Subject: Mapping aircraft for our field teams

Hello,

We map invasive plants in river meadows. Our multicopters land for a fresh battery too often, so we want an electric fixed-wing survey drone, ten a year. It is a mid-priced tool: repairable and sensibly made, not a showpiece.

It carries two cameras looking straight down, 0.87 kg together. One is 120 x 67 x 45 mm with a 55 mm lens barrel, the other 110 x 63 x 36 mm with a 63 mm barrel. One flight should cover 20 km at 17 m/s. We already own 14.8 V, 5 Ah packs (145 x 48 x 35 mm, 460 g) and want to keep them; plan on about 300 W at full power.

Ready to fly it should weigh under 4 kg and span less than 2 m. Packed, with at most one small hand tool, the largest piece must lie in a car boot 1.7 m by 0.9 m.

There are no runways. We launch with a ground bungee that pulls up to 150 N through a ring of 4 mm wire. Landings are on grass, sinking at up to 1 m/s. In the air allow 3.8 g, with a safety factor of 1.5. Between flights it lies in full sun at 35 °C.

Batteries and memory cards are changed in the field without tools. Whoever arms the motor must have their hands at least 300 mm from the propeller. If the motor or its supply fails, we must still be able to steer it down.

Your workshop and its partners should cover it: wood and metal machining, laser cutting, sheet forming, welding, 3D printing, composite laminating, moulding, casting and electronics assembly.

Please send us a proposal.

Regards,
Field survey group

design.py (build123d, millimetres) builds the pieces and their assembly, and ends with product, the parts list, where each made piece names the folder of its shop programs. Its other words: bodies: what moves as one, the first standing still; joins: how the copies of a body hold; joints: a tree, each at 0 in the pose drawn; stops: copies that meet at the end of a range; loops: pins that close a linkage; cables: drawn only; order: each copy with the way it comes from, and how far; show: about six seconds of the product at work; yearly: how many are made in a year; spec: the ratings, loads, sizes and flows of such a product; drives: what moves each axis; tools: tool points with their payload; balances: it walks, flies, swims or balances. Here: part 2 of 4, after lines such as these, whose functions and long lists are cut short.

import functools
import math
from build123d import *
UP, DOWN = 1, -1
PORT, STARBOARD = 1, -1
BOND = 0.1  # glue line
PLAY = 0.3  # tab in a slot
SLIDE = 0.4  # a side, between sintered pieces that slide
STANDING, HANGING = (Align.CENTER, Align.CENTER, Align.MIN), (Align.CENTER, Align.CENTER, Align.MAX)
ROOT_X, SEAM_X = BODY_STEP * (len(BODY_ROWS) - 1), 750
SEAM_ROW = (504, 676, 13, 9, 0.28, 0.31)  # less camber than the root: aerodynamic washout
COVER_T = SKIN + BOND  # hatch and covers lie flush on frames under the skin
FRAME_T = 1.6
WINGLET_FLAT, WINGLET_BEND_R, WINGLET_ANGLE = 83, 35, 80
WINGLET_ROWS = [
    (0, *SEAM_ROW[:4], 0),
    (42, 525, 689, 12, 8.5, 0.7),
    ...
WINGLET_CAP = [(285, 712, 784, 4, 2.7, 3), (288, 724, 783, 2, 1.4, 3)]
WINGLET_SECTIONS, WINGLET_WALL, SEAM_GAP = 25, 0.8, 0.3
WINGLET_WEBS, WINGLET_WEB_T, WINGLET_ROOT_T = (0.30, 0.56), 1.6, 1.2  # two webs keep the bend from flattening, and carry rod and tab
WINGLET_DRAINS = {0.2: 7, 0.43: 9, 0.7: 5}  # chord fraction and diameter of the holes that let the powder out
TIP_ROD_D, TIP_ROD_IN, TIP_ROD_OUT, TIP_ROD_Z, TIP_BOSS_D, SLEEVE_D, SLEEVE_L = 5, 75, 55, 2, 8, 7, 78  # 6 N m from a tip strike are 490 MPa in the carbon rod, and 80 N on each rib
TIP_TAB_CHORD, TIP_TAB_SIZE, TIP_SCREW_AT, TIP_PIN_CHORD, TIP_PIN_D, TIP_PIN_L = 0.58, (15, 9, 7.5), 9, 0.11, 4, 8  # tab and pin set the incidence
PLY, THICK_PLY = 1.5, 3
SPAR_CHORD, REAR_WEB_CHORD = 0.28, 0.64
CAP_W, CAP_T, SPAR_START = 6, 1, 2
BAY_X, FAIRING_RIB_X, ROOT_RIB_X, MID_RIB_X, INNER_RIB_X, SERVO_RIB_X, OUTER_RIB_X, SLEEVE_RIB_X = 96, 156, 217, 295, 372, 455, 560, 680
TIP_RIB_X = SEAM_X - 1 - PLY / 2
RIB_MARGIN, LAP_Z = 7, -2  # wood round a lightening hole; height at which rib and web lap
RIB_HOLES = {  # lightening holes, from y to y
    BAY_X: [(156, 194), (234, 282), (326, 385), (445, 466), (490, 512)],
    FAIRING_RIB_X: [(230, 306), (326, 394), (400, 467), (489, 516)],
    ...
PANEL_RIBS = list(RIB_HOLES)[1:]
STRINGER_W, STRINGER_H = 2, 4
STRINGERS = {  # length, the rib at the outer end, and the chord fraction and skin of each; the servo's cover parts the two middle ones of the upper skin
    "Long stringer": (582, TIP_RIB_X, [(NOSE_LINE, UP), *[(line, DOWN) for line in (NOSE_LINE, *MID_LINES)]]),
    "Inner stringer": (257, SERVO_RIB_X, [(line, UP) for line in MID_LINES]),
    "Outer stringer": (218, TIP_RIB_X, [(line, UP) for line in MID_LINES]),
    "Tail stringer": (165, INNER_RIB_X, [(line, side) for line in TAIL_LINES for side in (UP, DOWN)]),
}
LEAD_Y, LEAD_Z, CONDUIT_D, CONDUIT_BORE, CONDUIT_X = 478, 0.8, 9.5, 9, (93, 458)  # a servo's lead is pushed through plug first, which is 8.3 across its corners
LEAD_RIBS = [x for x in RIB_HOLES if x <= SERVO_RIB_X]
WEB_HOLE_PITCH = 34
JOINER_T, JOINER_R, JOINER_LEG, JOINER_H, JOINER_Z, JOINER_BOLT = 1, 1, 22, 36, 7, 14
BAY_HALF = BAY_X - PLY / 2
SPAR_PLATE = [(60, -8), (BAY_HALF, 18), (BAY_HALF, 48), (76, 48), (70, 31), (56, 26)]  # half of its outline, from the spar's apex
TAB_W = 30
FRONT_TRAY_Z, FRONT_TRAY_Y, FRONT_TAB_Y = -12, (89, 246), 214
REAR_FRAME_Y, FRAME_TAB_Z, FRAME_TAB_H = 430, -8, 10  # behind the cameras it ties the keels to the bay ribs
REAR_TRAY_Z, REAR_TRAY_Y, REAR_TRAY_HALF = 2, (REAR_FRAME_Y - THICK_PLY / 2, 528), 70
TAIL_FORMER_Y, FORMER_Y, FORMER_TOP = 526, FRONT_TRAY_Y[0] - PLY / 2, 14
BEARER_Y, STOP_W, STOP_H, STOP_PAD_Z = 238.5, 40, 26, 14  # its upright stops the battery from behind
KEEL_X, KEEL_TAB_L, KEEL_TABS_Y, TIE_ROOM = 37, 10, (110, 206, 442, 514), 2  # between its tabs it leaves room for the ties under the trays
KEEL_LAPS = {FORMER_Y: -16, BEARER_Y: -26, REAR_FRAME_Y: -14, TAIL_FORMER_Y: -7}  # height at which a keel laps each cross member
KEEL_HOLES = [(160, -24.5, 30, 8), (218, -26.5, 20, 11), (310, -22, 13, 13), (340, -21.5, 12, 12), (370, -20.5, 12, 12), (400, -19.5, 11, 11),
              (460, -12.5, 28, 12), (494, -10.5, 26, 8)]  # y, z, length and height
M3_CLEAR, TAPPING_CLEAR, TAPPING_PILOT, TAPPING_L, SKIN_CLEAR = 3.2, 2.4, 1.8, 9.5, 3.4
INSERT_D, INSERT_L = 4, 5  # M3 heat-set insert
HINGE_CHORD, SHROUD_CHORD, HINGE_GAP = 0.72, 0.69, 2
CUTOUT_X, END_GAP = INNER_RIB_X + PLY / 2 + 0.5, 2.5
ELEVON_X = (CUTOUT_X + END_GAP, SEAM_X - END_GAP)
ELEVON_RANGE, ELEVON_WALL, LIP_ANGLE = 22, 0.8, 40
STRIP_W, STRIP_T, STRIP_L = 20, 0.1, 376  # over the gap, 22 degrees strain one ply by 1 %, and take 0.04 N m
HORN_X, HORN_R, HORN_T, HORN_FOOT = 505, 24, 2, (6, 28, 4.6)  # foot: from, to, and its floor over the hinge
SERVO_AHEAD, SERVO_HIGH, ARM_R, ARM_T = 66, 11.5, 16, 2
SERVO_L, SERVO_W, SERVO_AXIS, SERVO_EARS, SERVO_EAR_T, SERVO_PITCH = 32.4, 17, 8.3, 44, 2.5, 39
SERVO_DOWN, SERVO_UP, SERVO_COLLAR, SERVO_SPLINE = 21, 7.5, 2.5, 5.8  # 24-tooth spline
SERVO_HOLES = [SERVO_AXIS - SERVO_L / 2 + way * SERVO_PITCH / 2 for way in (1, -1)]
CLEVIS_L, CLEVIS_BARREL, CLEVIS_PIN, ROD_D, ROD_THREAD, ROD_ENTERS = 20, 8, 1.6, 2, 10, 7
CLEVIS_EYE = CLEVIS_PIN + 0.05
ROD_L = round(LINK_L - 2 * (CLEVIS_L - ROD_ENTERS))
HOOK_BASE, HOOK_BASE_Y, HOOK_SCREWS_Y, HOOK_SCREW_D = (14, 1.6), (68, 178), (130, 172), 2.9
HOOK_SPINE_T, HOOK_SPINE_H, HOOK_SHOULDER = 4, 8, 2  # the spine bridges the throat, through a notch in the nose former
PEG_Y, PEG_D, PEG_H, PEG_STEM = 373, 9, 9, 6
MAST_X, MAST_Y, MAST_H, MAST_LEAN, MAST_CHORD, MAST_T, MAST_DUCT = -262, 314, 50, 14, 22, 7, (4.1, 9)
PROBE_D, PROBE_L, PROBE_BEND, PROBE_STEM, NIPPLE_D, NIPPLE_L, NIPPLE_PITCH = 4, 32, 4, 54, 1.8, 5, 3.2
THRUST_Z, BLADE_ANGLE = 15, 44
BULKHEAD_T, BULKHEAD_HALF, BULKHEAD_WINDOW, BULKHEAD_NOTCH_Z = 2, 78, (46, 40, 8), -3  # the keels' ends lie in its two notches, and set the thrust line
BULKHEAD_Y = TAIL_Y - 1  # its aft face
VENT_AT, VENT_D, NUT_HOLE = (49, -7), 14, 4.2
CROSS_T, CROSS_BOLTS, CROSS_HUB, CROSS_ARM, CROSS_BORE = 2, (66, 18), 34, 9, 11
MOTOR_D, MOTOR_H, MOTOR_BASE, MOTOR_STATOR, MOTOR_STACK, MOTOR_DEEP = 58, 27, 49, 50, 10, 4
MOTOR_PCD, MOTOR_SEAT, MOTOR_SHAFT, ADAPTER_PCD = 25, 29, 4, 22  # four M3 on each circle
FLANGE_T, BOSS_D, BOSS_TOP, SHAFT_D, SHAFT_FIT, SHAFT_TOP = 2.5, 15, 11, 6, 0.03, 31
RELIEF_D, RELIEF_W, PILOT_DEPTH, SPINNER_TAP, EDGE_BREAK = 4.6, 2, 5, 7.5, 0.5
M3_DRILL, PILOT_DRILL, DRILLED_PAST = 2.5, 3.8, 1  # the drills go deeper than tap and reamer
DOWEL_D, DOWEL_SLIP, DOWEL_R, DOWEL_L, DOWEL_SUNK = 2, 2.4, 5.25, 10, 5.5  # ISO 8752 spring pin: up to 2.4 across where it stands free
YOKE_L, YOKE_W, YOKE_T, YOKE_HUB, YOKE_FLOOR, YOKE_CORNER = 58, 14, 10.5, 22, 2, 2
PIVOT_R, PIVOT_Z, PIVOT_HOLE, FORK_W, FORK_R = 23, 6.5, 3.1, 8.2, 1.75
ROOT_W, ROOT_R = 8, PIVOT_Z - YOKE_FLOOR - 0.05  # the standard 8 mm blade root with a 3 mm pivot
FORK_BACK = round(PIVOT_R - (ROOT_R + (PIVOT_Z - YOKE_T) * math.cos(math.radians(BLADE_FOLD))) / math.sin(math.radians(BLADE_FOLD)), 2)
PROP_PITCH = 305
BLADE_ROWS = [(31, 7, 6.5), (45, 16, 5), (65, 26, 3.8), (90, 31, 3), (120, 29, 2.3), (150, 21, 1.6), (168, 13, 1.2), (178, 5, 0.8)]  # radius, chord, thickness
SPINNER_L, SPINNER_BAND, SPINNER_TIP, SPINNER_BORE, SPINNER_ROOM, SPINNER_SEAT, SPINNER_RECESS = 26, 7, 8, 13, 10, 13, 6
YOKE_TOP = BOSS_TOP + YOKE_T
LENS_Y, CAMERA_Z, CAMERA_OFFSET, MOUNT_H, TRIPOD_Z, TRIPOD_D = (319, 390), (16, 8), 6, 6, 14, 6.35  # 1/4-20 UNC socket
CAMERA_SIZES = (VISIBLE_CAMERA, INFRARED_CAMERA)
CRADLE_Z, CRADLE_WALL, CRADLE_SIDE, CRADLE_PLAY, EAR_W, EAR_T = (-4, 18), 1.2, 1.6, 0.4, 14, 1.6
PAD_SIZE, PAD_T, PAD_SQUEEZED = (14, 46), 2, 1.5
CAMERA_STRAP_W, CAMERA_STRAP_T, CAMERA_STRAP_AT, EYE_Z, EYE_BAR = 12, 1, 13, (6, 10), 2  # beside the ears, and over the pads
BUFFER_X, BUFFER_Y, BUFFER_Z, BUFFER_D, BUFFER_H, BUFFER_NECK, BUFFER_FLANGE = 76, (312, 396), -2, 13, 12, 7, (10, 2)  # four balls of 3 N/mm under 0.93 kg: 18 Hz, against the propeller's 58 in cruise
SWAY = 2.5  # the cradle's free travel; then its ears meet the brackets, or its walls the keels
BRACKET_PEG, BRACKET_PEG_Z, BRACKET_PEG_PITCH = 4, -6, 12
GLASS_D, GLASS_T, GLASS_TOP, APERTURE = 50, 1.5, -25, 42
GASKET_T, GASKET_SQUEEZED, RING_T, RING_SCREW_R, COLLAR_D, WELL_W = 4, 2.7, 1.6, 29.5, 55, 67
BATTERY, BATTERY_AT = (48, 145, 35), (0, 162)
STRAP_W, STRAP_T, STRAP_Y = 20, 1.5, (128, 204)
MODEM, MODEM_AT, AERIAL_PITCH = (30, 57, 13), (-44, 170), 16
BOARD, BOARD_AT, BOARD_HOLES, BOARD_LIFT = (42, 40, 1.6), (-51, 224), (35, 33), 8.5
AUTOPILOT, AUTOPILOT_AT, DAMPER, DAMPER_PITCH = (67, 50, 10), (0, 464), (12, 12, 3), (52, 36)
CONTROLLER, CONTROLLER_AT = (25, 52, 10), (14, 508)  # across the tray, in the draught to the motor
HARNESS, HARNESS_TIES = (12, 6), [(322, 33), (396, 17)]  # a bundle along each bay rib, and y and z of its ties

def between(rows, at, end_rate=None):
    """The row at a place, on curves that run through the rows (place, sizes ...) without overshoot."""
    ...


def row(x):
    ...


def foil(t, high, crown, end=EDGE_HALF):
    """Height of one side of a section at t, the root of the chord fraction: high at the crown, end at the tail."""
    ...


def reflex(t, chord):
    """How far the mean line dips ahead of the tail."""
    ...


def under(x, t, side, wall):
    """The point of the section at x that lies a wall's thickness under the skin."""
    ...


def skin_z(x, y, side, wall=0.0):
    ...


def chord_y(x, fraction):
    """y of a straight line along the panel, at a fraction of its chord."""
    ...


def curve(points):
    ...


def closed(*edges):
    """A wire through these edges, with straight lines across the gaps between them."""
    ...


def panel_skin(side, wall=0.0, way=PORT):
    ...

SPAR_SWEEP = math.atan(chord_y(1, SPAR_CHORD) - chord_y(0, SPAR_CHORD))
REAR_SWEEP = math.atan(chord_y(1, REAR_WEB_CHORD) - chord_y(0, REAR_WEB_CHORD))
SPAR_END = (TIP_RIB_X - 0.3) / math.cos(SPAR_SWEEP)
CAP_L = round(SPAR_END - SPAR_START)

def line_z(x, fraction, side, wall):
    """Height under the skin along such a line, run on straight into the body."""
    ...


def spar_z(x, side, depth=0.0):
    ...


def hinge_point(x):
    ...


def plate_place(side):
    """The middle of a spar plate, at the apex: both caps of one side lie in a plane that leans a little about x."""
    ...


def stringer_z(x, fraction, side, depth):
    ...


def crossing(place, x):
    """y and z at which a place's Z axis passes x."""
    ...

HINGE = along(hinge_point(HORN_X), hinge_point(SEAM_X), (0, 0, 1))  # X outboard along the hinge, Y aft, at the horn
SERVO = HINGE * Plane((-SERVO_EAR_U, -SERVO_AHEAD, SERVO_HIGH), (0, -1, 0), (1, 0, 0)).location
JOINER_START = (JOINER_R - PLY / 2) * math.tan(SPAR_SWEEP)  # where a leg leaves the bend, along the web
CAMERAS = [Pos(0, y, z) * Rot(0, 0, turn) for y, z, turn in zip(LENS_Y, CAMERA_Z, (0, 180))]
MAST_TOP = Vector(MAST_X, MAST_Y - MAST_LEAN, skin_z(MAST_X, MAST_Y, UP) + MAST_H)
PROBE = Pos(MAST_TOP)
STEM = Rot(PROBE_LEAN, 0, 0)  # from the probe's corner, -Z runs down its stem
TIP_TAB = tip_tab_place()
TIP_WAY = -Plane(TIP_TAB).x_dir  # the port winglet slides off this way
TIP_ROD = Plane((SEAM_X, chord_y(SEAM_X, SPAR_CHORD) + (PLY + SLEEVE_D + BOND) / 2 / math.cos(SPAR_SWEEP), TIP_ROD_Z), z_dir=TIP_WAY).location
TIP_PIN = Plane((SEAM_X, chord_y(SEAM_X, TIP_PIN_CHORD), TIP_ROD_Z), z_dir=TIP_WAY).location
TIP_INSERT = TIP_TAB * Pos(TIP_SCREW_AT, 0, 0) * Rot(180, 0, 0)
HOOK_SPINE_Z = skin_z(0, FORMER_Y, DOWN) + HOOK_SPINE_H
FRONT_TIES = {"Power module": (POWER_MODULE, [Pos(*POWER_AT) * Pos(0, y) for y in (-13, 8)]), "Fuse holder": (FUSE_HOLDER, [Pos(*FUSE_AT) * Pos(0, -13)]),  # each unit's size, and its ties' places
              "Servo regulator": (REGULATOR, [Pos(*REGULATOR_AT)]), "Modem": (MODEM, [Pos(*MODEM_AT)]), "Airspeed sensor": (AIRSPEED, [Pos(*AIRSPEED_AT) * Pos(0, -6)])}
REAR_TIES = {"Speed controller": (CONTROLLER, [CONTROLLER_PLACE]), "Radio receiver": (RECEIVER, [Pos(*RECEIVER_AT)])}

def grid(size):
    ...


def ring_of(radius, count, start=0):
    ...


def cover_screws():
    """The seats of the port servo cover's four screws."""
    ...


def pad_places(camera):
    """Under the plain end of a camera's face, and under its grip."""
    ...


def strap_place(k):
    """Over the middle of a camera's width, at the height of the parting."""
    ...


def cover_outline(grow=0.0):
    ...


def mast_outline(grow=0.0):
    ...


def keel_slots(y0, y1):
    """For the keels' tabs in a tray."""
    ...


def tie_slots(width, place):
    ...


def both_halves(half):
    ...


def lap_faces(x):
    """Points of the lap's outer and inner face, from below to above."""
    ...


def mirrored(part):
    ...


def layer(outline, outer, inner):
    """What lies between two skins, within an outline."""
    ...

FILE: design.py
def make_window_gasket():  # closed-cell foam, squeezed by a third
    with BuildPart() as gasket:
        with BuildSketch():
            Circle(GLASS_D / 2)
            Circle(APERTURE / 2, mode=Mode.SUBTRACT)
        extrude(amount=GASKET_T)
    return gasket.part


def make_finger_peg():
    """Stands under the balance line; its forked stem straddles the root rib."""
    with BuildPart() as peg:
        with BuildSketch(Plane.XZ):
            with BuildLine():
                Polyline((0, -PEG_H), (0, 8), (PEG_STEM / 2 - 0.5, 8), (PEG_STEM / 2, 7.5), (PEG_STEM / 2, -2), (PEG_D / 2, -PEG_H + PEG_D / 2))
                RadiusArc((PEG_D / 2, -PEG_H + PEG_D / 2), (0, -PEG_H), PEG_D / 2)
            make_face()
        revolve(axis=Axis.Z)
        Box(PLY + PLAY, PEG_D, 10, align=STANDING, mode=Mode.SUBTRACT)
    return peg.part


def make_pitot_mast():
    foot_z = skin_z(MAST_X, MAST_Y, UP)
    with BuildPart() as mast:
        extrude(Pos(0, 0, foot_z + 2) * mast_outline(), amount=-60)  # the foot stands on the lower skin
        add(panel_skin(DOWN, COVER_T, STARBOARD), mode=Mode.INTERSECT)
        add(layer(mast_outline(4), panel_skin(UP, -BOND - 1, STARBOARD), panel_skin(UP, -BOND, STARBOARD)))
        for z, y, chord in ((foot_z + 2, MAST_Y, MAST_CHORD), (MAST_TOP.Z, MAST_TOP.Y, MAST_CHORD - 6)):
            with BuildSketch(Plane((MAST_X, y, z))):
                SlotOverall(chord, MAST_T, rotation=90)
        loft()
        with BuildSketch(Plane((MAST_X, MAST_TOP.Y, MAST_TOP.Z), (0, 1, 0), (1, 0, 0))):  # head
            SlotOverall(MAST_CHORD + 2, MAST_T + 1)
            split(bisect_by=Plane.XZ)
            with Locations((-MAST_CHORD / 2 - 1, 0)):
                Rectangle(4, MAST_T + 1, mode=Mode.SUBTRACT)
        revolve(axis=Axis(MAST_TOP, (0, 1, 0)))
        with BuildSketch(Plane(PROBE * STEM * Pos(0, 1 - NIPPLE_PITCH / 2 - 0.8, MAST_T))):  # the probe's stem is lowered down this duct, and its nose into the slot
            RectangleRounded(*MAST_DUCT, 0.8)
        extrude(amount=-MAST_T - PROBE_STEM - NIPPLE_L, mode=Mode.SUBTRACT)
        with BuildSketch(Plane(PROBE * Plane.XZ.location)):
            with Locations((0, MAST_T / 2)):
                SlotCenterToCenter(MAST_T, MAST_DUCT[0] + BOND, rotation=90)
        extrude(amount=MAST_CHORD, mode=Mode.SUBTRACT)
        with Locations((MAST_X, MAST_Y + 1, foot_z - 2)):  # the foot is a fork, in which the tubes are pushed onto the nipples
            Box(2 * MAST_T, MAST_DUCT[1] + 3, 60, align=HANGING, mode=Mode.SUBTRACT)
    return mast.part


# ======================================================================= Winglets and elevons
def winglet_section(sizes, wall=0.0, chamber=0):
    """The outer section; with a wall, one of the chambers between nose, webs and tail."""
    length, nose, tail, top, belly, washout = sizes
    bend = min(max(length - WINGLET_FLAT, 0) / WINGLET_BEND_R, math.radians(WINGLET_ANGLE))
    straight = max(length - WINGLET_FLAT - WINGLET_BEND_R * bend, 0)
    origin = (SEAM_X + SEAM_GAP + min(length, WINGLET_FLAT) + WINGLET_BEND_R * math.sin(bend) + straight * math.cos(bend), nose,
              WINGLET_BEND_R * (1 - math.cos(bend)) + straight * math.sin(bend))
    plane, chord = Plane(origin, (0, 1, 0), (math.cos(bend), 0, math.sin(bend))), tail - nose
    faces = [4.5 / chord, *[f + way * WINGLET_WEB_T / 2 / chord for f in WINGLET_WEBS for way in (-1, 1)], 1 - 2.4 * wall / (top + belly)]
    first, last = (math.sqrt(f) for f in faces[2 * chamber:2 * chamber + 2]) if wall else (0, 1)
    sides, reflexed = [], max(1 - length / WINGLET_ROWS[4][0], 0)  # the reflex runs out with the bend
    for side, high, crown in ((UP, top, SEAM_ROW[4]), (DOWN, belly, SEAM_ROW[5])):
        steps = [first + (last - first) * k / 12 for k in range(13)][::side]
        heights = [side * (foil(t, high, crown) - wall * (1.02 + 0.6 * (1 - t) ** 6)) for t in steps]
        sides.append(curve([plane.from_local_coords((chord * t * t, z + chord * t * t * math.tan(math.radians(washout)) - reflexed * reflex(t, chord))) for t, z in zip(steps, heights)]))
    return closed(*sides)


@functools.cache
def make_port_winglet():
    """It slides onto the wing by a carbon rod, a tab and a pin, and one screw keeps it on."""
    span, root, (tab_l, tab_w, tab_h) = WINGLET_ROWS[-1][0], SEAM_X + SEAM_GAP, TIP_TAB_SIZE
    rows = lambda start, end: [between(WINGLET_ROWS, start + (end - start) * k / (WINGLET_SECTIONS - 1)) for k in range(WINGLET_SECTIONS)]
    with BuildPart() as bosses:
        with Locations(TIP_ROD * Pos(0, 0, -2)):
            Cylinder(TIP_BOSS_D / 2, TIP_ROD_OUT + 4, align=STANDING)
        with Locations(TIP_TAB * Pos(0, 0, tab_h)):
            Box(tab_l, tab_w, 2 * tab_h, align=HANGING)
        with Locations(Pos(TIP_PIN.position) * Rot(0, 0, math.degrees(SPAR_SWEEP))):
            Box(2 * TIP_PIN_L, TIP_PIN_D / 2, 40)
    with BuildPart() as winglet:
        add(Solid.make_loft([winglet_section(r) for r in rows(0, span)]))
        add(Solid.make_loft([winglet_section(r) for r in WINGLET_ROWS[-1:] + WINGLET_CAP], ruled=True))
        for chamber in range(len(WINGLET_WEBS) + 1):
            add(Solid.make_loft([winglet_section(r, WINGLET_WALL, chamber) for r in rows(WINGLET_ROOT_T, span)]) - bosses.part, mode=Mode.SUBTRACT)
        with BuildPart() as plugs:
            with Locations(TIP_TAB * Pos(-3, 0, 0)):
                Box(tab_l + 3, tab_w, tab_h, align=(Align.MIN, Align.CENTER, Align.MIN))
            with Locations(TIP_PIN * Pos(0, 0, 3)):
                Cylinder(TIP_PIN_D / 2, TIP_PIN_L + 3, align=HANGING)
            chamfer([e for solid in plugs.solids() for e in solid.faces().sort_by(Axis((0, 0, 0), TIP_WAY))[0].edges()], 0.6)
            split(bisect_by=Plane.YZ.offset(root + WINGLET_ROOT_T / 2), keep=Keep.BOTTOM)
        with Locations(TIP_ROD * Pos(0, 0, -2)):
            Cylinder((TIP_ROD_D + BOND) / 2, TIP_ROD_OUT + 2, align=STANDING, mode=Mode.SUBTRACT)
        with Locations(TIP_INSERT):
            Hole(INSERT_D / 2, INSERT_L + 1.5)
        for fraction, d in WINGLET_DRAINS.items():
            y = chord_y(SEAM_X, fraction)
            with Locations(Plane((root, y, (skin_z(SEAM_X, y, UP) + skin_z(SEAM_X, y, DOWN)) / 2), z_dir=(-1, 0, 0))):
                Hole(d / 2, 2 * WINGLET_ROOT_T)
    return winglet.part


def make_starboard_winglet():
    return mirrored(make_port_winglet())


def elevon_section(x, wall=0.0):
    nose, tail, top, belly = row(x)[:4]
    first = math.sqrt(HINGE_CHORD + (HINGE_GAP / 2 + 1.1 * wall) / (tail - nose))
    last = math.sqrt(1 - 1.1 * wall / (top + belly)) if wall else 1
    lower, upper = (curve([under(x, first + (last - first) * k / 6, side, wall) for k in range(7)][::-side]) for side in (DOWN, UP))
    if wall:
        return closed(lower, upper)
    axis, corner = hinge_point(x), upper @ 1
    radius, start = (corner - axis).length, math.atan2(axis.Y - corner.Y, corner.Z - axis.Z)
    arc = lambda r, a, b: Edge.make_three_point_arc(*(axis + Vector(0, -r * math.sin(t), r * math.cos(t)) for t in (a, (a + b) / 2, b)))
    inner = radius - COVER_T  # the lip closes the gap under the upper skin
    return closed(lower, upper, arc(radius, start, math.radians(LIP_ANGLE)), arc(inner, math.radians(LIP_ANGLE), math.asin((axis.Y - corner.Y) / inner)))


@functools.cache
def make_port_elevon():
    inner, outer = ELEVON_X
    bays = [(inner + 1, HORN_X - 11), (HORN_X + 1, 625), (626, outer - 1)]  # solid under the horn, and one rib
    with BuildPart() as elevon:
        add(Solid.make_loft([elevon_section(x) for x in ELEVON_X], ruled=True))
        add([Solid.make_loft([elevon_section(x, ELEVON_WALL) for x in bay], ruled=True) for bay in bays], mode=Mode.SUBTRACT)
        with Locations(HINGE * Pos(0, 8, 5.5) * Rot(0, 90, 0)):  # lets the powder out at both ends
            with Locations(*[(0, 0, (x - HORN_X) / Plane(HINGE).x_dir.X + 2) for x in (inner, 625, outer)]):
                Cylinder(2.5, 12, mode=Mode.SUBTRACT)
        with Locations(HINGE * Pos(0, HORN_FOOT[0] - BOND, HORN_FOOT[2])):
            Box(HORN_T + PLAY, HORN_FOOT[1] - HORN_FOOT[0] + PLAY, 30, align=(Align.CENTER, Align.MIN, Align.MIN), mode=Mode.SUBTRACT)
    return elevon.part


def make_starboard_elevon():
    return mirrored(make_port_elevon())


def make_hinge_strip():  # one ply of 60 g/m2 aramid cloth, cut on the bias; its middle is waxed, so that the resin of its two laps stays out of the gap
    with BuildPart() as strip:
        Box(STRIP_L, STRIP_W, STRIP_T)
    return strip.part


def make_horn():
    front, rear, floor = HORN_FOOT
    with BuildPart() as horn:
        with BuildSketch() as outline:
            Polygon((front, floor), (rear, floor), (rear, 13), (2.5, HORN_R + 4), (-4, HORN_R + 4), (-4, HORN_R - 2.5), (front, 17), align=None)
            fillet(outline.vertices().filter_by(lambda v: v.Y > 14), 3)
            with Locations((0, HORN_R)):
                Circle(CLEVIS_EYE / 2, mode=Mode.SUBTRACT)
        extrude(amount=HORN_T / 2, both=True)
    return horn.part


def make_pushrod():  # M2 at both ends for the clevises
    with BuildPart() as rod:
        Cylinder(ROD_D / 2, ROD_L, align=STANDING)
    return rod.part


@functools.cache
def make_port_servo_frame():
    with BuildPart() as frame:
        extrude(cover_outline(4) - cover_outline(-3), amount=40)
        add(panel_skin(UP, COVER_T + FRAME_T), mode=Mode.SUBTRACT)
        with Locations(*cover_screws()):
            Cylinder(2.7, 2 * TAPPING_L + 1)
        add(panel_skin(UP, COVER_T), mode=Mode.INTERSECT)
        with Locations(*cover_screws()):
            Hole(TAPPING_PILOT / 2, TAPPING_L + 2)
    return frame.part


def make_starboard_servo_frame():
    return mirrored(make_port_servo_frame())


@functools.cache
def make_port_servo_cover():  # carries the servo on two posts
    hanging = (Align.CENTER, Align.MIN, Align.MAX)
    with BuildPart() as cover:
        extrude(cover_outline(), amount=40)
        add(panel_skin(UP), mode=Mode.INTERSECT)
        with Locations(*cover_screws()):
            Cylinder(2.7, 3, align=HANGING)
        add(panel_skin(UP, COVER_T), mode=Mode.SUBTRACT)
        with BuildPart():  # posts
            with Locations(SERVO * Rot(0, 0, 180)):
                with Locations(*[(-x, -4, 0) for x in SERVO_HOLES]):
                    Box(6, 30, 8, align=hanging)
                with Locations((-sum(SERVO_HOLES) / 2, SERVO_W / 2 + BOND, 0)):
                    Box(SERVO_PITCH, 20, 8, align=hanging)
            add(panel_skin(UP, COVER_T / 2), mode=Mode.INTERSECT)
        with Locations(*[SERVO * Pos(x, 0, 0) for x in SERVO_HOLES]):
            Hole(TAPPING_PILOT / 2, 9)
        with Locations(*cover_screws()):
            Hole(TAPPING_CLEAR / 2, 5)
        with BuildSketch(Plane(HINGE * Pos(0, 9 - SERVO_AHEAD, 0))):  # slot for arm and clevis
            SlotOverall(48, 5.4, rotation=90)
        extrude(amount=40, mode=Mode.SUBTRACT)
    return cover.part


def make_starboard_servo_cover():
    return mirrored(make_port_servo_cover())


# ======================================================================= The wooden skeleton
def rib_z(x, y, side):
    return side * min(side * skin_z(face, y, side, COVER_T) for face in (x - PLY / 2, x + PLY / 2))


def slot_width(width, sweep):
    """The slot that a rib and a swept member leave for each other."""
    return width / math.cos(sweep) + PLY * math.tan(sweep) + BOND


def lightening_hole(x, y0, y1):
    """A round-ended hole from y0 to y1 that follows the rib's depth."""
    ends = []
    for y, way in ((y0, 1), (y1, -1)):
        radius = 2
        for _ in range(4):
            top, bottom = (rib_z(x, y + way * radius, side) for side in (UP, DOWN))
            radius = min((top - bottom) / 2 - RIB_MARGIN + 2.5 * (x == FAIRING_RIB_X), (y1 - y0) / 2 - 2)
        ends.append((Vector(y + way * radius, (top + bottom) / 2), radius))
    (a, ra), (b, rb) = ends
    way, lean = (b - a).normalized(), math.degrees(math.acos((ra - rb) / (b - a).length))
    on = lambda centre, radius, angle: centre + way.rotate(Axis.Z, angle) * radius
    return Face(closed(Edge.make_three_point_arc(on(a, ra, lean), on(a, ra, 180), on(a, ra, -lean)), Edge.make_three_point_arc(on(b, rb, -lean), on(b, rb, 0), on(b, rb, lean))))


def rib(x):
    """X aft, Y up."""
    nose, tail = max(p.Y for p in lap_faces(x + PLY / 2)[1]) + BOND / 2, row(x)[1] - 10
    while rib_z(x, tail, UP) - rib_z(x, tail, DOWN) < 3:
        tail -= 1
    spar, web, hinge = (chord_y(x, f) for f in (SPAR_CHORD, REAR_WEB_CHORD, HINGE_CHORD))
    web_slot, at_elevon = slot_width(PLY, REAR_SWEEP), x > CUTOUT_X
    ends = {UP: web - web_slot / 2, DOWN: hinge - 5} if at_elevon else {UP: tail, DOWN: tail}
    edge = lambda side: curve([Vector(y, rib_z(x, y, side)) for k in range(17) for y in [nose + (ends[side] - nose) * (k / 16 + 2 * (k / 16) ** 2) / 3]][::-side])
    step = [Edge.make_line((hinge - 5, rib_z(x, hinge - 5, DOWN) + 1), (web + web_slot / 2, 0)), Edge.make_line((web + web_slot / 2, 0), (ends[UP], 0))]
    with BuildPart() as plate:
        with BuildSketch():
            add(Face(closed(edge(DOWN), *step * at_elevon, edge(UP))))
            for side in (UP, DOWN):  # notches for the caps; the bay rib has a closed hole, through which the spar slides
                inner, outer = spar_z(x + PLY, side, CAP_T), spar_z(0, side) + side * PLAY if x == BAY_X else side * 60
                with Locations((spar, (inner + outer) / 2)):
                    Rectangle(slot_width(CAP_W, SPAR_SWEEP), abs(outer - inner), mode=Mode.SUBTRACT)
            floor = spar_z(x, DOWN) if x == BAY_X else LAP_Z
            with Locations((spar, floor)):
                Rectangle(slot_width(PLY, SPAR_SWEEP), spar_z(x, UP) - floor, align=(Align.CENTER, Align.MIN), mode=Mode.SUBTRACT)
            for length, end, lines in STRINGERS.values():
                for line, side in lines:
                    sweep = math.atan(chord_y(1, line) - chord_y(0, line))
                    if end - length * math.cos(sweep) - PLY < x <= end:
                        with Locations((chord_y(x, line), stringer_z(x, line, side, STRINGER_H + BOND / 2) + side * STRINGER_H)):
                            Rectangle(slot_width(STRINGER_W, sweep), 2 * STRINGER_H, mode=Mode.SUBTRACT)
            for hole in RIB_HOLES[x]:
                add(lightening_hole(x, *hole), mode=Mode.SUBTRACT)
            if x in LEAD_RIBS:
                with Locations((LEAD_Y, LEAD_Z)):  # the conduit enters the bay rib aslant, with the spar
                    if x == BAY_X:
                        SlotOverall(CONDUIT_D + 4, CONDUIT_D + PLAY, mode=Mode.SUBTRACT)
                    else:
                        Circle((CONDUIT_D + BOND) / 2, mode=Mode.SUBTRACT)
            for place, d in [(TIP_ROD, SLEEVE_D + BOND)] * (x >= SLEEVE_RIB_X) + [(TIP_PIN, TIP_PIN_D + 2 * BOND)] * (x == TIP_RIB_X):
                with Locations(crossing(place, x)):
                    SlotOverall(slot_width(d, SPAR_SWEEP), d, mode=Mode.SUBTRACT)
            if x == TIP_RIB_X:
                top = TIP_TAB * Pos((SEAM_X - x) / math.cos(SPAR_SWEEP), 0, TIP_TAB_SIZE[2] + 2 * BOND)
                lean = Plane(top).y_dir
                with Locations(Pos(*tuple(top.position)[1:]) * Rot(0, 0, math.degrees(math.atan(lean.Z / lean.Y * math.cos(SPAR_SWEEP) ** 2)))):
                    Rectangle(slot_width(TIP_TAB_SIZE[1] + PLAY, SPAR_SWEEP), 20, align=(Align.CENTER, Align.MAX), mode=Mode.SUBTRACT)
            if x == BAY_X:
                with Locations((FRONT_TAB_Y, FRONT_TRAY_Z - PLY / 2)):
                    Rectangle(TAB_W + PLAY, PLY + PLAY, mode=Mode.SUBTRACT)
                with Locations((REAR_FRAME_Y, FRAME_TAB_Z)):
                    Rectangle(THICK_PLY + PLAY, FRAME_TAB_H + PLAY, mode=Mode.SUBTRACT)
                with Locations(*[(y + way * BRACKET_PEG_PITCH / 2, BUFFER_Z + BRACKET_PEG_Z) for y in BUFFER_Y for way in (1, -1)]):
                    Circle((BRACKET_PEG + PLAY) / 2, mode=Mode.SUBTRACT)
                add([tie_slots(HARNESS[0], Pos(*at) * Rot(0, 0, 90)) for at in HARNESS_TIES], mode=Mode.SUBTRACT)
        extrude(amount=PLY / 2, both=True)
    return plate.part


def make_bay_rib():
    return rib(BAY_X)


def make_fairing_rib():
    return rib(FAIRING_RIB_X)


def make_root_rib():
    return rib(ROOT_RIB_X)


def make_mid_rib():
    return rib(MID_RIB_X)


def make_inner_rib():
    return rib(INNER_RIB_X)


def make_servo_rib():
    return rib(SERVO_RIB_X)


def make_outer_rib():
    return rib(OUTER_RIB_X)


def make_sleeve_rib():
    return rib(SLEEVE_RIB_X)


def make_tip_rib():
    return rib(TIP_RIB_X)


def stringer(name):
    with BuildPart() as strip:
        Box(STRINGERS[name][0], STRINGER_W, STRINGER_H, align=(Align.MIN, Align.CENTER, Align.CENTER))
    return strip.part


def make_long_stringer():
    return stringer("Long stringer")


def make_inner_stringer():
    return stringer("Inner stringer")


def make_outer_stringer():
    return stringer("Outer stringer")


def make_tail_stringer():
    return stringer("Tail stringer")


def web(sweep, start, end, edge_z, ribs, lap_z):
    """The outline of a swept web, slotted from below for its ribs: X along it, Y up."""
    x = lambda u: u * math.cos(sweep)
    with BuildSketch() as outline:
        Polygon(*[(u, edge_z(x(u), side)) for u, side in ((start, DOWN), (end, DOWN), (end, UP), (start, UP))], align=None)
        with Locations(*[(at / math.cos(sweep), lap_z) for at in ribs]):
            Rectangle(slot_width(PLY, sweep), 40, align=(Align.CENTER, Align.MAX), mode=Mode.SUBTRACT)
    return outline.sketch


def make_shear_web():
    edge_z = lambda x, side: spar_z(x, side, CAP_T)
    with BuildPart() as plate:
        with BuildSketch():
            add(web(SPAR_SWEEP, SPAR_START, SPAR_END, edge_z, PANEL_RIBS, LAP_Z))
            for inner, outer in zip(RIB_HOLES, PANEL_RIBS[:-1]):
                count = int((outer - inner) / WEB_HOLE_PITCH)
                for x in (inner + (outer - inner) * (k + 0.5) / count for k in range(count)):
                    top, bottom = edge_z(x, UP), edge_z(x, DOWN)
                    with Locations((x / math.cos(SPAR_SWEEP), (top + bottom) / 2)):
                        Circle(round(0.62 * (top - bottom)) / 2, mode=Mode.SUBTRACT)
            with Locations((JOINER_START + JOINER_BOLT, JOINER_Z)):
                Circle(M3_CLEAR / 2, mode=Mode.SUBTRACT)
        extrude(amount=PLY / 2, both=True)
    return plate.part


def make_rear_web():
    edge_z = lambda x, side: line_z(x, REAR_WEB_CHORD, side, COVER_T + BOND / 2)
    start, end = ((x + PLY / 2 * math.sin(REAR_SWEEP) * way) / math.cos(REAR_SWEEP) for x, way in ((INNER_RIB_X + PLY / 2, 1), (SEAM_X - SEAM_GAP, -1)))
    with BuildPart() as plate:
        extrude(web(REAR_SWEEP, start, end, edge_z, [x for x in PANEL_RIBS if x > INNER_RIB_X], 0), amount=PLY / 2, both=True)
    return plate.part


def joiner_leg():
    with BuildSketch() as outline:
        Rectangle(JOINER_LEG, JOINER_H, align=(Align.MAX, Align.CENTER))
        fillet(outline.vertices().group_by(Axis.X)[0], 4)
        with Locations((-JOINER_BOLT, 0)):
            Circle(M3_CLEAR / 2, mode=Mode.SUBTRACT)
    return outline.sketch


def make_spar_joiner():
    """Bent to the sweep; it carries the shear of one web into the other. The first leg lies along -X."""
    angle = 2 * math.degrees(SPAR_SWEEP)
    hinge = Axis((0, 0, JOINER_T + JOINER_R), (0, -1, 0))
    with BuildPart() as leg:
        extrude(joiner_leg(), amount=JOINER_T)
    with BuildPart() as joiner:
        add(leg.part)
        revolve(leg.faces().sort_by(Axis.X)[-1], hinge, angle)
        add(leg.part.mirror(Plane.YZ).rotate(hinge, angle))
    return joiner.part


def make_spar_plate():
    """One lies on each pair of caps, with its face grain along the span, and leads their force across the bay."""
    with BuildPart() as plate:
        with BuildSketch() as outline:
            Polygon(*both_halves(SPAR_PLATE), align=None)
            fillet(outline.vertices().filter_by(lambda v: abs(v.X) < BAY_HALF - 1), 6)
        extrude(amount=THICK_PLY / 2, both=True)
    return plate.part


def make_keel():
    """X aft, Y up. Both run from the nose former to the motor bulkhead and locate every cross member."""
    front, rear = FORMER_Y - PLY / 2, BULKHEAD_Y
    belly = [Vector(y, skin_z(KEEL_X + THICK_PLY / 2, y, DOWN, COVER_T)) for y in (front + (rear - front) * k / 16 for k in range(17))]
    seat = [tuple((plate_place(DOWN) * Pos(0, aft, -THICK_PLY / 2 - BOND / 2)).position)[1:] for aft in (SPAR_PLATE[0][1] - 1, SPAR_PLATE[-1][1] + 1)]
    low, high, stop = FRONT_TRAY_Z - PLY - TIE_ROOM, REAR_TRAY_Z - PLY - TIE_ROOM, CRADLE_Z[0] - SWAY
    step, nose, tail = REAR_TRAY_Y[0] - 1.5, KEEL_LAPS[FORMER_Y], BULKHEAD_NOTCH_Z
    top = [(front, nose), (FRONT_TRAY_Y[0], nose), (FRONT_TRAY_Y[0], low), (seat[0][0], low), *seat, (seat[1][0] + 4, stop), (step, stop), (step, high),
           (rear - BULKHEAD_T, high), (rear - BULKHEAD_T, tail), (rear, tail)][::-1]
    with BuildPart() as plate:
        with BuildSketch():
            add(Face(closed(curve(belly), *[Edge.make_line(a, b) for a, b in zip(top, top[1:])])))
            for y in KEEL_TABS_Y:  # each tab stands on a shoulder that carries the tray
                with Locations((y, (low if y < REAR_FRAME_Y else high) - 1)):
                    Rectangle(KEEL_TAB_L + 8, TIE_ROOM + 1, align=(Align.CENTER, Align.MIN))
                    Rectangle(KEEL_TAB_L, TIE_ROOM + 1 + PLY - BOND, align=(Align.CENTER, Align.MIN))
            for y, thick in ((BEARER_Y, THICK_PLY), (REAR_FRAME_Y, THICK_PLY), (TAIL_FORMER_Y, PLY)):
                with Locations((y, KEEL_LAPS[y])):
                    Rectangle(thick + 2 * BOND, 30, align=(Align.CENTER, Align.MIN), mode=Mode.SUBTRACT)
            for y, z, length, height in KEEL_HOLES:
                with Locations((y, z)):
                    if length > height:
                        SlotOverall(length, height, mode=Mode.SUBTRACT)
                    else:
                        Circle(height / 2, mode=Mode.SUBTRACT)
        extrude(amount=THICK_PLY / 2, both=True)
    return plate.part


def cross_member(y, half, thick, *top):
    """The outline of a former, X across and Y up: it stands on the belly, and is slotted from below for the keels. top: its port half, from outside in."""
    belly = [Vector(x, max(skin_z(x, y + way * thick / 2, DOWN, COVER_T) for way in (1, -1))) for x in (half * k / 10 for k in range(-10, 11))]
    corners = both_halves(top)
    with BuildSketch() as outline:
        add(Face(closed(curve(belly), *[Edge.make_line(a, b) for a, b in zip(corners, corners[1:])])))
        with Locations(*[(way * KEEL_X, KEEL_LAPS[y]) for way in (PORT, STARBOARD)]):
            Rectangle(THICK_PLY + 2 * BOND, 40, align=(Align.CENTER, Align.MAX), mode=Mode.SUBTRACT)
    return outline.sketch

def make_nose_former():
    """It carries the front of the tray, stops the battery, and leads the hook's pull into the keels."""
    half, shoulder, stop = 60, FRONT_TRAY_Z + 8, BATTERY[0] / 2 - 4
    with BuildPart() as plate:
        with BuildSketch():
            add(cross_member(FORMER_Y, half, PLY, (half, shoulder), (stop + 8, shoulder), (stop, FORMER_TOP)))
            with Locations((0, FRONT_TRAY_Z - PLY / 2)):
                Rectangle(TAB_W + PLAY, PLY + PLAY, mode=Mode.SUBTRACT)
            with Locations((0, skin_z(HOOK_BASE[0] / 2, FORMER_Y - PLY / 2, DOWN, COVER_T + HOOK_BASE[1] + BOND))):
                Rectangle(HOOK_BASE[0] + PLAY, 10, align=(Align.CENTER, Align.MAX), mode=Mode.SUBTRACT)
            with Locations((0, HOOK_SPINE_Z + BOND)):
                Rectangle(HOOK_SPINE_T + PLAY, 10, align=(Align.CENTER, Align.MAX), mode=Mode.SUBTRACT)
            with Locations(*[(x, FRONT_TRAY_Z - 8.5) for x in (-18, 18)]):  # cooling air
                SlotOverall(18, 6, mode=Mode.SUBTRACT)
            with Locations((0, 3)):
                SlotOverall(26, 6, mode=Mode.SUBTRACT)
        extrude(amount=PLY / 2, both=True)
    return plate.part


def make_tray_bearer():
    """It leads the battery's weight into the keels; its upright passes through the tray, and takes the pack's push in the launch."""
    half, top = KEEL_X + 6, FRONT_TRAY_Z - PLY
    with BuildPart() as plate:
        with BuildSketch() as outline:
            add(cross_member(BEARER_Y, half, THICK_PLY, (half, top), (STOP_W / 2, top), (STOP_W / 2, FRONT_TRAY_Z + STOP_H)))
            fillet(outline.vertices().group_by(Axis.Y)[-1], 4)
            with Locations((0, top - 13)):  # cooling air
                SlotOverall(56, 14, mode=Mode.SUBTRACT)
        extrude(amount=THICK_PLY / 2, both=True)
    return plate.part


def make_rear_frame():
    """It carries the front of the avionics tray, and leads a landing from the keels into the bay ribs."""
    top = REAR_TRAY_Z - PLY
    with BuildPart() as plate:
        with BuildSketch():
            add(cross_member(REAR_FRAME_Y, BAY_HALF, THICK_PLY, (BAY_HALF, top)))
            with Locations(*[(way * BAY_HALF, FRAME_TAB_Z) for way in (PORT, STARBOARD)]):
                Rectangle(2 * PLY, FRAME_TAB_H)
            for x, z, length, height in ((0, -15, 56, 16), (67, -11.5, 40, 11), (-67, -11.5, 40, 11)):  # cooling air
                with Locations((x, z)):
                    SlotOverall(length, height, mode=Mode.SUBTRACT)
        extrude(amount=THICK_PLY / 2, both=True)
    return plate.part


def make_tail_former():
    """It carries the rear of the avionics tray, and backs the tail skid."""
    half = KEEL_X + 6
    with BuildPart() as plate:
        with BuildSketch():
            add(cross_member(TAIL_FORMER_Y, half, PLY, (half, REAR_TRAY_Z - PLY)))
            with Locations(*[(x, REAR_TRAY_Z - 9.5) for x in (-18, 18)]):  # cooling air
                SlotOverall(20, 7, mode=Mode.SUBTRACT)
        extrude(amount=PLY / 2, both=True)
    return plate.part


def make_battery_tray():
    front, rear = FRONT_TRAY_Y
    with BuildPart() as tray:
        with BuildSketch():
            Polygon(*both_halves([(42, front), (BAY_HALF, 192), (BAY_HALF, rear)]), align=None)
            with Locations((0, FRONT_TAB_Y)):
                Rectangle(2 * (BAY_HALF + PLY), TAB_W)
            with Locations((0, front)):
                Rectangle(TAB_W, 2 * PLY)
            with Locations(*[(way * (BATTERY[0] + STRAP_T) / 2, y) for way in (1, -1) for y in STRAP_Y]):
                Rectangle(STRAP_T + 1, STRAP_W + 1.5, mode=Mode.SUBTRACT)
            add([tie_slots(size[0], place) for size, places in FRONT_TIES.values() for place in places], mode=Mode.SUBTRACT)
            add(keel_slots(front, rear), mode=Mode.SUBTRACT)
            with Locations((0, BEARER_Y)):
                Rectangle(STOP_W + PLAY, THICK_PLY + PLAY, mode=Mode.SUBTRACT)
            with Locations((0, 106), (0, 153), (0, 179), (0, 222)):
                SlotOverall(34, 16, mode=Mode.SUBTRACT)
            with Locations(BOARD_AT):
                RectangleRounded(28, 26, 6, mode=Mode.SUBTRACT)
            with Locations((66, 236)):
                SlotOverall(42, 10, mode=Mode.SUBTRACT)
            with Locations((45, 132), (-45, 132)):
                Circle(9, mode=Mode.SUBTRACT)
            with Locations(MODEM_AT):
                SlotOverall(38, 16, rotation=90, mode=Mode.SUBTRACT)
        extrude(amount=-PLY)
    return tray.part


def make_avionics_tray():
    half, (front, rear) = REAR_TRAY_HALF, REAR_TRAY_Y
    with BuildPart() as tray:
        with BuildSketch():
            with Locations((0, (front + rear) / 2)):
                RectangleRounded(2 * half, rear - front, 4)
            add([tie_slots(size[0], place) for size, places in REAR_TIES.values() for place in places], mode=Mode.SUBTRACT)
            add(keel_slots(front, rear), mode=Mode.SUBTRACT)
            with Locations(AUTOPILOT_AT):
                RectangleRounded(38, 40, 8, mode=Mode.SUBTRACT)
            with Locations((53, 470)):
                RectangleRounded(22, 42, 8, mode=Mode.SUBTRACT)
            with Locations(*[(x, CONTROLLER_AT[1]) for x in (-22, 0, 54)]):
                Circle(8, mode=Mode.SUBTRACT)
        extrude(amount=-PLY)
    return tray.part


# ======================================================================= Propeller drive
def make_motor_bulkhead():
    """X across, Y up from the shaft, the aft face on z = 0."""
    edge_z = lambda x, side: side * min(side * skin_z(x, y, side, COVER_T) for y in (BULKHEAD_Y - BULKHEAD_T, BULKHEAD_Y)) - THRUST_Z
    edge = lambda side: curve([Vector(x, edge_z(x, side)) for x in range(-BULKHEAD_HALF, BULKHEAD_HALF + 1, 6)][::-side])
    with BuildPart() as bulkhead:
        with BuildSketch():
            add(Face(closed(edge(DOWN), edge(UP))))
            RectangleRounded(*BULKHEAD_WINDOW, mode=Mode.SUBTRACT)
            with Locations(*[(way * KEEL_X, BULKHEAD_NOTCH_Z - THRUST_Z - 10) for way in (PORT, STARBOARD)]):
                SlotCenterToCenter(20, THICK_PLY + PLAY, rotation=90, mode=Mode.SUBTRACT)
            with Locations(VENT_AT, (-VENT_AT[0], VENT_AT[1])):
                Circle(VENT_D / 2, mode=Mode.SUBTRACT)
            with Locations(*grid(CROSS_BOLTS)):
                Circle(NUT_HOLE / 2, mode=Mode.SUBTRACT)
        extrude(amount=-BULKHEAD_T)
    return bulkhead.part


def make_motor_cross():
    with BuildPart() as cross:
        with BuildSketch() as outline:
            for x, y in grid(CROSS_BOLTS)[:2]:
                SlotCenterPoint((0, 0), (x, y), CROSS_ARM)
            Circle(CROSS_HUB / 2)
            fillet(outline.vertices().filter_by(lambda v: 1 < Vector(v).length < CROSS_HUB / 2 + 2), 1.5)
            Circle(CROSS_BORE / 2, mode=Mode.SUBTRACT)
            with Locations(*grid(CROSS_BOLTS), *ring_of(MOTOR_PCD / 2, 4)):
                Circle(M3_CLEAR / 2, mode=Mode.SUBTRACT)
        extrude(amount=CROSS_T)
    return cross.part


def make_propeller_adapter():
    fit, thread, c = (SHAFT_D - SHAFT_FIT) / 2, SHAFT_D / 2, EDGE_BREAK
    with BuildPart() as adapter:
        with BuildSketch(Plane.XZ):
            Polygon((0, 0), (MOTOR_SEAT / 2, 0), (MOTOR_SEAT / 2, FLANGE_T - c), (MOTOR_SEAT / 2 - c, FLANGE_T), (BOSS_D / 2, FLANGE_T), (BOSS_D / 2, BOSS_TOP - c),
                    (BOSS_D / 2 - c, BOSS_TOP), (fit, BOSS_TOP), (fit, YOKE_TOP - RELIEF_W), (RELIEF_D / 2, YOKE_TOP - RELIEF_W), (RELIEF_D / 2, YOKE_TOP),
                    (thread, YOKE_TOP), (thread, SHAFT_TOP - c), (thread - c, SHAFT_TOP), (0, SHAFT_TOP), align=None)
        revolve(axis=Axis.Z)
        with Locations(Rot(180, 0, 0)):  # pilot on the motor's shaft
            CounterSinkHole(MOTOR_SHAFT / 2, MOTOR_SHAFT / 2 + c, PILOT_DEPTH, 90)
            Hole(PILOT_DRILL / 2, PILOT_DEPTH + DRILLED_PAST)
        with Locations((0, 0, SHAFT_TOP)):  # M3 for the spinner
            CounterBoreHole(M3_DRILL / 2, 1.5, SPINNER_TAP, SPINNER_TAP + DRILLED_PAST)
        with Locations(*[(x, y, FLANGE_T) for x, y in ring_of(ADAPTER_PCD / 2, 4, 45)]):
            Hole(M3_CLEAR / 2)
        with Locations((0, DOWEL_R, BOSS_TOP)):
            Hole(DOWEL_D / 2, DOWEL_SUNK)
    return adapter.part


def make_yoke():
    """The floor of each fork stops its blade when open, the back wall when folded."""
    with BuildPart() as yoke:
        with BuildSketch() as outline:
            RectangleRounded(YOKE_L, YOKE_W, YOKE_CORNER)
            Circle(YOKE_HUB / 2)
            fillet(outline.vertices().filter_by(lambda v: abs(Vector(v).length - YOKE_HUB / 2) < 1e-6), 4)
        extrude(amount=YOKE_T)
        with BuildSketch(Plane.XY.offset(YOKE_FLOOR)):
            with Locations((FORK_BACK + 10, 0), (-FORK_BACK - 10, 0)):
                RectangleRounded(20, FORK_W, FORK_R)
        extrude(amount=YOKE_T, mode=Mode.SUBTRACT)
        with Locations(Pos(0, 0, YOKE_T), Rot(180, 0, 0)):
            CounterSinkHole(SHAFT_D / 2, SHAFT_D / 2 + EDGE_BREAK, YOKE_T, 90)
        with Locations((0, DOWEL_R, YOKE_T)):
            Hole(DOWEL_SLIP / 2)
        with Locations(*[Plane((way * PIVOT_R, YOKE_W / 2, PIVOT_Z), z_dir=(0, 1, 0)) for way in (1, -1)]):
            Hole(PIVOT_HOLE / 2)
    return yoke.part


SPINNER_ARC = ((SPINNER_L - SPINNER_BAND) ** 2 + ((YOKE_HUB - SPINNER_TIP) / 2) ** 2) / (YOKE_HUB - SPINNER_TIP)  # tangent to the band


def make_spinner():
    with BuildPart() as spinner:
        with BuildSketch(Plane.XZ):
            with BuildLine():
                Polyline((SPINNER_TIP / 2, SPINNER_L), (0, SPINNER_L), (0, 0), (YOKE_HUB / 2, 0), (YOKE_HUB / 2, SPINNER_BAND))
                RadiusArc((YOKE_HUB / 2, SPINNER_BAND), (SPINNER_TIP / 2, SPINNER_L), -SPINNER_ARC)
            make_face()
        revolve(axis=Axis.Z)
        with Locations((0, 0, SPINNER_L)):
            CounterBoreHole(M3_CLEAR / 2, SPINNER_RECESS / 2, SPINNER_L - SPINNER_SEAT)
        with Locations(Rot(180, 0, 0)):
            Hole(SPINNER_BORE / 2, SPINNER_ROOM)
    return spinner.part


# ======================================================================= Payload bay
def make_camera_cradle():
    """It stays in the aircraft. Each camera lies in a pocket under one strap, and is lifted out by hand for its switch, cell and card."""
    (low, high), ear = CRADLE_Z, BUFFER_Z + BUFFER_H
    cameras, reach = list(zip(CAMERAS, CAMERA_SIZES)), BUFFER_X + BUFFER_NECK / 2 + 2
    middle = lambda place, camera: place * Pos(CAMERA_OFFSET, camera[1] / 2 - camera[7], low - place.position.Z)
    with BuildPart() as cradle:
        for k, (place, camera) in enumerate(cameras):
            outside = camera[0] + 2 * (CRADLE_PLAY + CRADLE_WALL)
            with BuildSketch(Plane(middle(place, camera))):
                RectangleRounded(outside, camera[1] + 2 * (CRADLE_PLAY + CRADLE_SIDE), 2)
            extrude(amount=high - low)
            with BuildSketch(Plane(strap_place(k) * Pos(0, 0, EYE_Z[0]))):  # an eye for the strap at each end
                slot = (outside + 2 * (CAMERA_STRAP_T + SLIDE), CAMERA_STRAP_W + 1)
                RectangleRounded(slot[0] + 2 * EYE_BAR, slot[1] + 2 * EYE_BAR, EYE_BAR)
                with Locations(*[(way * (outside + slot[0]) / 4, 0) for way in (1, -1)]):
                    Rectangle(CAMERA_STRAP_T + SLIDE, slot[1], mode=Mode.SUBTRACT)
            extrude(amount=EYE_Z[1] - EYE_Z[0])
        with BuildSketch(Plane.XZ.offset(-sum(LENS_Y) / 2)):  # the two middle walls carry little
            with Locations(*[(x, (low + high) / 2) for x in (-22, 22)]):
                SlotOverall(38, 14)
        extrude(amount=8, both=True, mode=Mode.SUBTRACT)
        with BuildSketch(Plane.XY.offset(ear)):  # ears, each with two gussets
            with Locations(*[(0, y) for y in BUFFER_Y]):
                RectangleRounded(2 * reach, EAR_W, 1)
        extrude(amount=EAR_T)
        for y in BUFFER_Y:
            with BuildSketch(*[Plane.XZ.offset(-y + way * (EAR_W - CRADLE_WALL) / 2) for way in (1, -1)]):
                Polygon((1 - reach, ear + EAR_T), (reach - 1, ear + EAR_T), (reach - 14, high), (14 - reach, high), align=None)
            extrude(amount=CRADLE_WALL / 2, both=True)
        for place, camera in cameras:
            pocket = (camera[0] + 2 * CRADLE_PLAY, camera[1] + 2 * CRADLE_PLAY)
            with Locations(middle(place, camera)):
                Box(*pocket, 60, align=STANDING, mode=Mode.SUBTRACT)
            for z, lead_in in ((high - low - 1.5, 0), (high - low, 0.4)):
                with BuildSketch(Plane(middle(place, camera)).offset(z)):
                    Rectangle(pocket[0] + 2 * lead_in, pocket[1] + 2 * lead_in)
            loft(mode=Mode.SUBTRACT)
            for pad in pad_places(camera):  # shelves
                way = math.copysign(1, pad.position.X)
                edge = CAMERA_OFFSET + way * (camera[0] / 2 + CRADLE_PLAY + CRADLE_WALL / 2)
                inner = pad.position.X - way * (PAD_SIZE[0] / 2 + 0.5)
                with Locations(place * Pos((edge + inner) / 2, pad.position.Y, pad.position.Z - 1.5)):
                    Box(abs(edge - inner), camera[1] + 2, 1.5, align=STANDING)
        with Locations(*[(way * BUFFER_X, y, ear + EAR_T) for way in (1, -1) for y in BUFFER_Y]):
            Hole(BUFFER_NECK / 2, EAR_T)
    return cradle.part


def make_camera_pad():
    with BuildPart() as pad:
        with BuildSketch():
            RectangleRounded(*PAD_SIZE, 2)
        extrude(amount=PAD_T)
    return pad.part


def make_mount_bracket():
    """Carries a damping ball; its cheeks and end wall stop the cradle's ear. X points to the bay rib, in which two pegs locate it."""
    reach, front, top, toe = BAY_HALF - BUFFER_X, -BUFFER_NECK / 2 - 2, BUFFER_H + EAR_T, BRACKET_PEG_Z - 5
    stop, wide = SWAY - front, EAR_W + 2 * (SWAY + CRADLE_WALL)
    with BuildPart() as bracket:
        with BuildSketch(Plane.XZ):
            Polygon((front, 0), (front, -EAR_T), (reach, toe), (reach, 2), (stop + CRADLE_WALL, top), (0, top), align=None)
        extrude(amount=wide / 2, both=True)
        with BuildSketch(Plane.XZ):
            Polygon((front, 0), (stop, 0), (stop, top), (front, top), align=None)
            Polygon((stop + CRADLE_WALL, 0), (reach - EAR_T, 0), (reach - EAR_T, top), (stop + CRADLE_WALL, top), align=None)
            Polygon((front, toe), (reach - EAR_T, toe), (reach - EAR_T, -EAR_T), (front, -EAR_T), align=None)
        extrude(amount=wide / 2 - CRADLE_WALL, both=True, mode=Mode.SUBTRACT)
        with BuildSketch(Plane.YZ.offset(reach)):
            with Locations(*[(way * BRACKET_PEG_PITCH / 2, BRACKET_PEG_Z) for way in (1, -1)]):
                Circle(BRACKET_PEG / 2)
        extrude(amount=PLY)
        chamfer(bracket.edges().group_by(Axis.X)[-1], 0.4)
        Hole(BUFFER_NECK / 2, EAR_T)
    return bracket.part


def make_damping_pad():
    with BuildPart() as pad:
        with BuildSketch():
            RectangleRounded(*DAMPER[:2], 2)
        extrude(amount=DAMPER[2])
    return pad.part


def make_board_carrier():
    with BuildPart() as carrier:
        with BuildSketch():
            RectangleRounded(BOARD_HOLES[0] + 6, BOARD_HOLES[1] + 6, 3)
            RectangleRounded(BOARD_HOLES[0] - 6, BOARD_HOLES[1] - 6, 3, mode=Mode.SUBTRACT)
        extrude(amount=1.2)
        with Locations(*grid(BOARD_HOLES)):
            Cylinder(2.6, BOARD_LIFT, align=STANDING)
            Hole(TAPPING_PILOT / 2)
    return carrier.part


def make_payload_board():
    """Fires both cameras, returns their flash contacts, and gives the modem its own 5 V."""
    with BuildPart() as board:
        with BuildSketch():
            RectangleRounded(*BOARD[:2], 2)
            with Locations(*grid(BOARD_HOLES)):
                Circle(TAPPING_CLEAR / 2, mode=Mode.SUBTRACT)
        extrude(amount=BOARD[2])
    return board.part


# ======================================================================= Bought units
def make_motor_base():
    with BuildPart() as base:
        with BuildSketch():
            Circle(MOTOR_BASE / 2)
            with PolarLocations(MOTOR_BASE / 2, 4, 45):  # open between the four arms
                Circle(9, mode=Mode.SUBTRACT)
        extrude(amount=MOTOR_DEEP)
        Cylinder(10, MOTOR_H - 5, align=STANDING)  # bearing tube
        with Locations(*ring_of(MOTOR_PCD / 2, 4)):
            Cylinder(1.5, 2 * MOTOR_DEEP, mode=Mode.SUBTRACT)
        Hole(5.1)
    return base.part


def make_motor_windings():
    with BuildPart() as stator:
        with Locations((0, 0, MOTOR_H / 2)):
            Cylinder(MOTOR_STATOR / 2, MOTOR_STACK)
            Cylinder(MOTOR_STATOR / 2 - 1, MOTOR_STACK + 6)
            Hole(10)
            with PolarLocations(0.42 * MOTOR_STATOR, 12):
                Box(15, 2, MOTOR_H, mode=Mode.SUBTRACT)
    return stator.part


def make_motor_bell():
    with BuildPart() as bell:
        with BuildSketch(Plane.XY.offset(MOTOR_DEEP + 0.5)):
            Circle(MOTOR_D / 2)
            Circle(MOTOR_STATOR / 2 + 0.25, mode=Mode.SUBTRACT)
        extrude(amount=MOTOR_H - MOTOR_DEEP - 1.5)
        with BuildSketch(Plane.XY.offset(MOTOR_H - 3)):
            Circle(MOTOR_D / 2)
            with PolarLocations(20, 6, 30):  # air windows
                RectangleRounded(8, 14, 3, mode=Mode.SUBTRACT)
        extrude(amount=2)
        chamfer(bell.edges().group_by(Axis.Z)[-1].sort_by(SortBy.LENGTH)[-1], 1)
        with Locations((0, 0, MOTOR_H)):
            Cylinder(MOTOR_SEAT / 2, 4.5, align=HANGING)
            Cylinder(5, MOTOR_H - 0.5, align=HANGING)  # shaft in its two ball bearings
            Cylinder(MOTOR_SHAFT / 2 - 0.01, 3, align=STANDING)
            with Locations(*ring_of(ADAPTER_PCD / 2, 4, 45)):
                Hole(1.5, MOTOR_DEEP)
    return bell.part


def make_blade():
    """The pivot is the Y axis; the blade points along X and folds toward Z."""
    with BuildPart() as blade:
        with BuildSketch(Plane.XZ):
            Circle(ROOT_R)
            Rectangle(BLADE_ROWS[0][0] - PIVOT_R, 2 * ROOT_R, align=(Align.MIN, Align.CENTER))
        extrude(amount=ROOT_W / 2, both=True)
        chamfer([e for way in (0, -1) for e in blade.faces().sort_by(Axis.Y)[way].edges() if e.center().X < 7], 1.1)
        sections = []
        for radius in (BLADE_ROWS[0][0] + (BLADE_ROWS[-1][0] - BLADE_ROWS[0][0]) * k / 14 for k in range(15)):
            _, chord, thick = between(BLADE_ROWS, radius)
            pitch = math.degrees(math.atan(PROP_PITCH / (2 * math.pi * radius)))
            sections.append(Plane.YZ.offset(radius - PIVOT_R - 0.5 * (radius < 32)) * Wire([Edge.make_ellipse(chord / 2, thick / 2).rotate(Axis.Z, -pitch)]))
        add(Solid.make_loft(sections))
        with Locations(Plane.XZ):
            Hole(PIVOT_HOLE / 2)
    return blade.part


def make_servo_case():
    middle = SERVO_AXIS - SERVO_L / 2
    with BuildPart() as case:
        with BuildSketch(Plane.XY.offset(-SERVO_DOWN)):
            with Locations((middle, 0)):
                RectangleRounded(SERVO_L, SERVO_W, 1)
        extrude(amount=SERVO_DOWN + SERVO_UP)
        with BuildSketch():
            with Locations((middle, 0)):
                RectangleRounded(SERVO_EARS, SERVO_W - 2, 1.5)
            with Locations(*[(x, 0) for x in SERVO_HOLES]):
                Circle(TAPPING_CLEAR / 2, mode=Mode.SUBTRACT)
        extrude(amount=SERVO_EAR_T)
        with Locations((0, 0, SERVO_UP + SERVO_COLLAR)):
            Cylinder(6, SERVO_COLLAR, align=HANGING)
            Hole(SERVO_SPLINE / 2 + 0.05, 6)
    return case.part


def make_servo_arm():
    """The output shaft with its arm and screw; the arm points along X."""
    with BuildPart() as arm:
        with BuildSketch():
            Circle(4.2)
            with Locations((ARM_R, 0)):
                Circle(2.2)
            Polygon((0, -3.8), (ARM_R, -2.2), (ARM_R, 2.2), (0, 3.8), align=None)
            with Locations((ARM_R, 0), (ARM_R - 4, 0), (ARM_R - 8, 0)):
                Circle(CLEVIS_EYE / 2, mode=Mode.SUBTRACT)
        extrude(amount=ARM_T / 2, both=True)
        Cylinder(4.2, 2.4, align=HANGING)
        Cylinder(SERVO_SPLINE / 2, 8.4, align=HANGING)
        Cylinder(2, 2, align=STANDING)
    return arm.part


def make_clevis():
    """The pin is the Z axis; the M2 barrel points along X."""
    with BuildPart() as clevis:
        with BuildSketch():
            with Locations(((CLEVIS_L - CLEVIS_BARREL) / 2, 0)):
                SlotCenterToCenter(CLEVIS_L - CLEVIS_BARREL, 3.4)
        extrude(amount=ARM_T / 2 + 0.6, both=True)
        Box(2 * (CLEVIS_L - CLEVIS_BARREL), 4, ARM_T + 0.2, mode=Mode.SUBTRACT)
        Cylinder(CLEVIS_PIN / 2, ARM_T + 1.2)
        with Locations(Plane.YZ.offset(CLEVIS_L)):
            Cylinder(2, CLEVIS_BARREL, align=HANGING)
            Hole(ROD_D / 2, CLEVIS_BARREL + 1)
    return clevis.part


def make_spar_cap():  # pultruded carbon strip, cut to length
    with BuildPart() as cap:
        Box(CAP_L, CAP_W, CAP_T, align=(Align.MIN, Align.CENTER, Align.CENTER))
    return cap.part


def make_tip_rod():  # pultruded carbon rod, cut to length
    with BuildPart() as rod:
        with Locations((0, 0, -TIP_ROD_IN)):
            Cylinder(TIP_ROD_D / 2, TIP_ROD_IN + TIP_ROD_OUT, align=STANDING)
        chamfer(rod.edges().filter_by(GeomType.CIRCLE), EDGE_BREAK)
    return rod.part


def make_tip_sleeve():  # wound carbon tube, cut to length
    return bush(TIP_ROD_D + BOND, (SLEEVE_D, -SLEEVE_L, 0))


def make_conduit():  # paper tube, cut to length
    return bush(CONDUIT_BORE, (CONDUIT_D, 0, CONDUIT_X[1] - CONDUIT_X[0]))


def bayonet(play):
    """The lens's spigot with its three lugs, locked."""
    with BuildPart() as spigot:
        with Locations((0, 0, -MOUNT_H)):
            Cylinder(21.5 + play, 5 + play, align=STANDING)
        with Locations((0, 0, 3 - MOUNT_H)):
            with PolarLocations(22, 3):
                Box(3 + 2 * play, 12 + 2 * play, 1.4 + 2 * play)
    return spigot.part
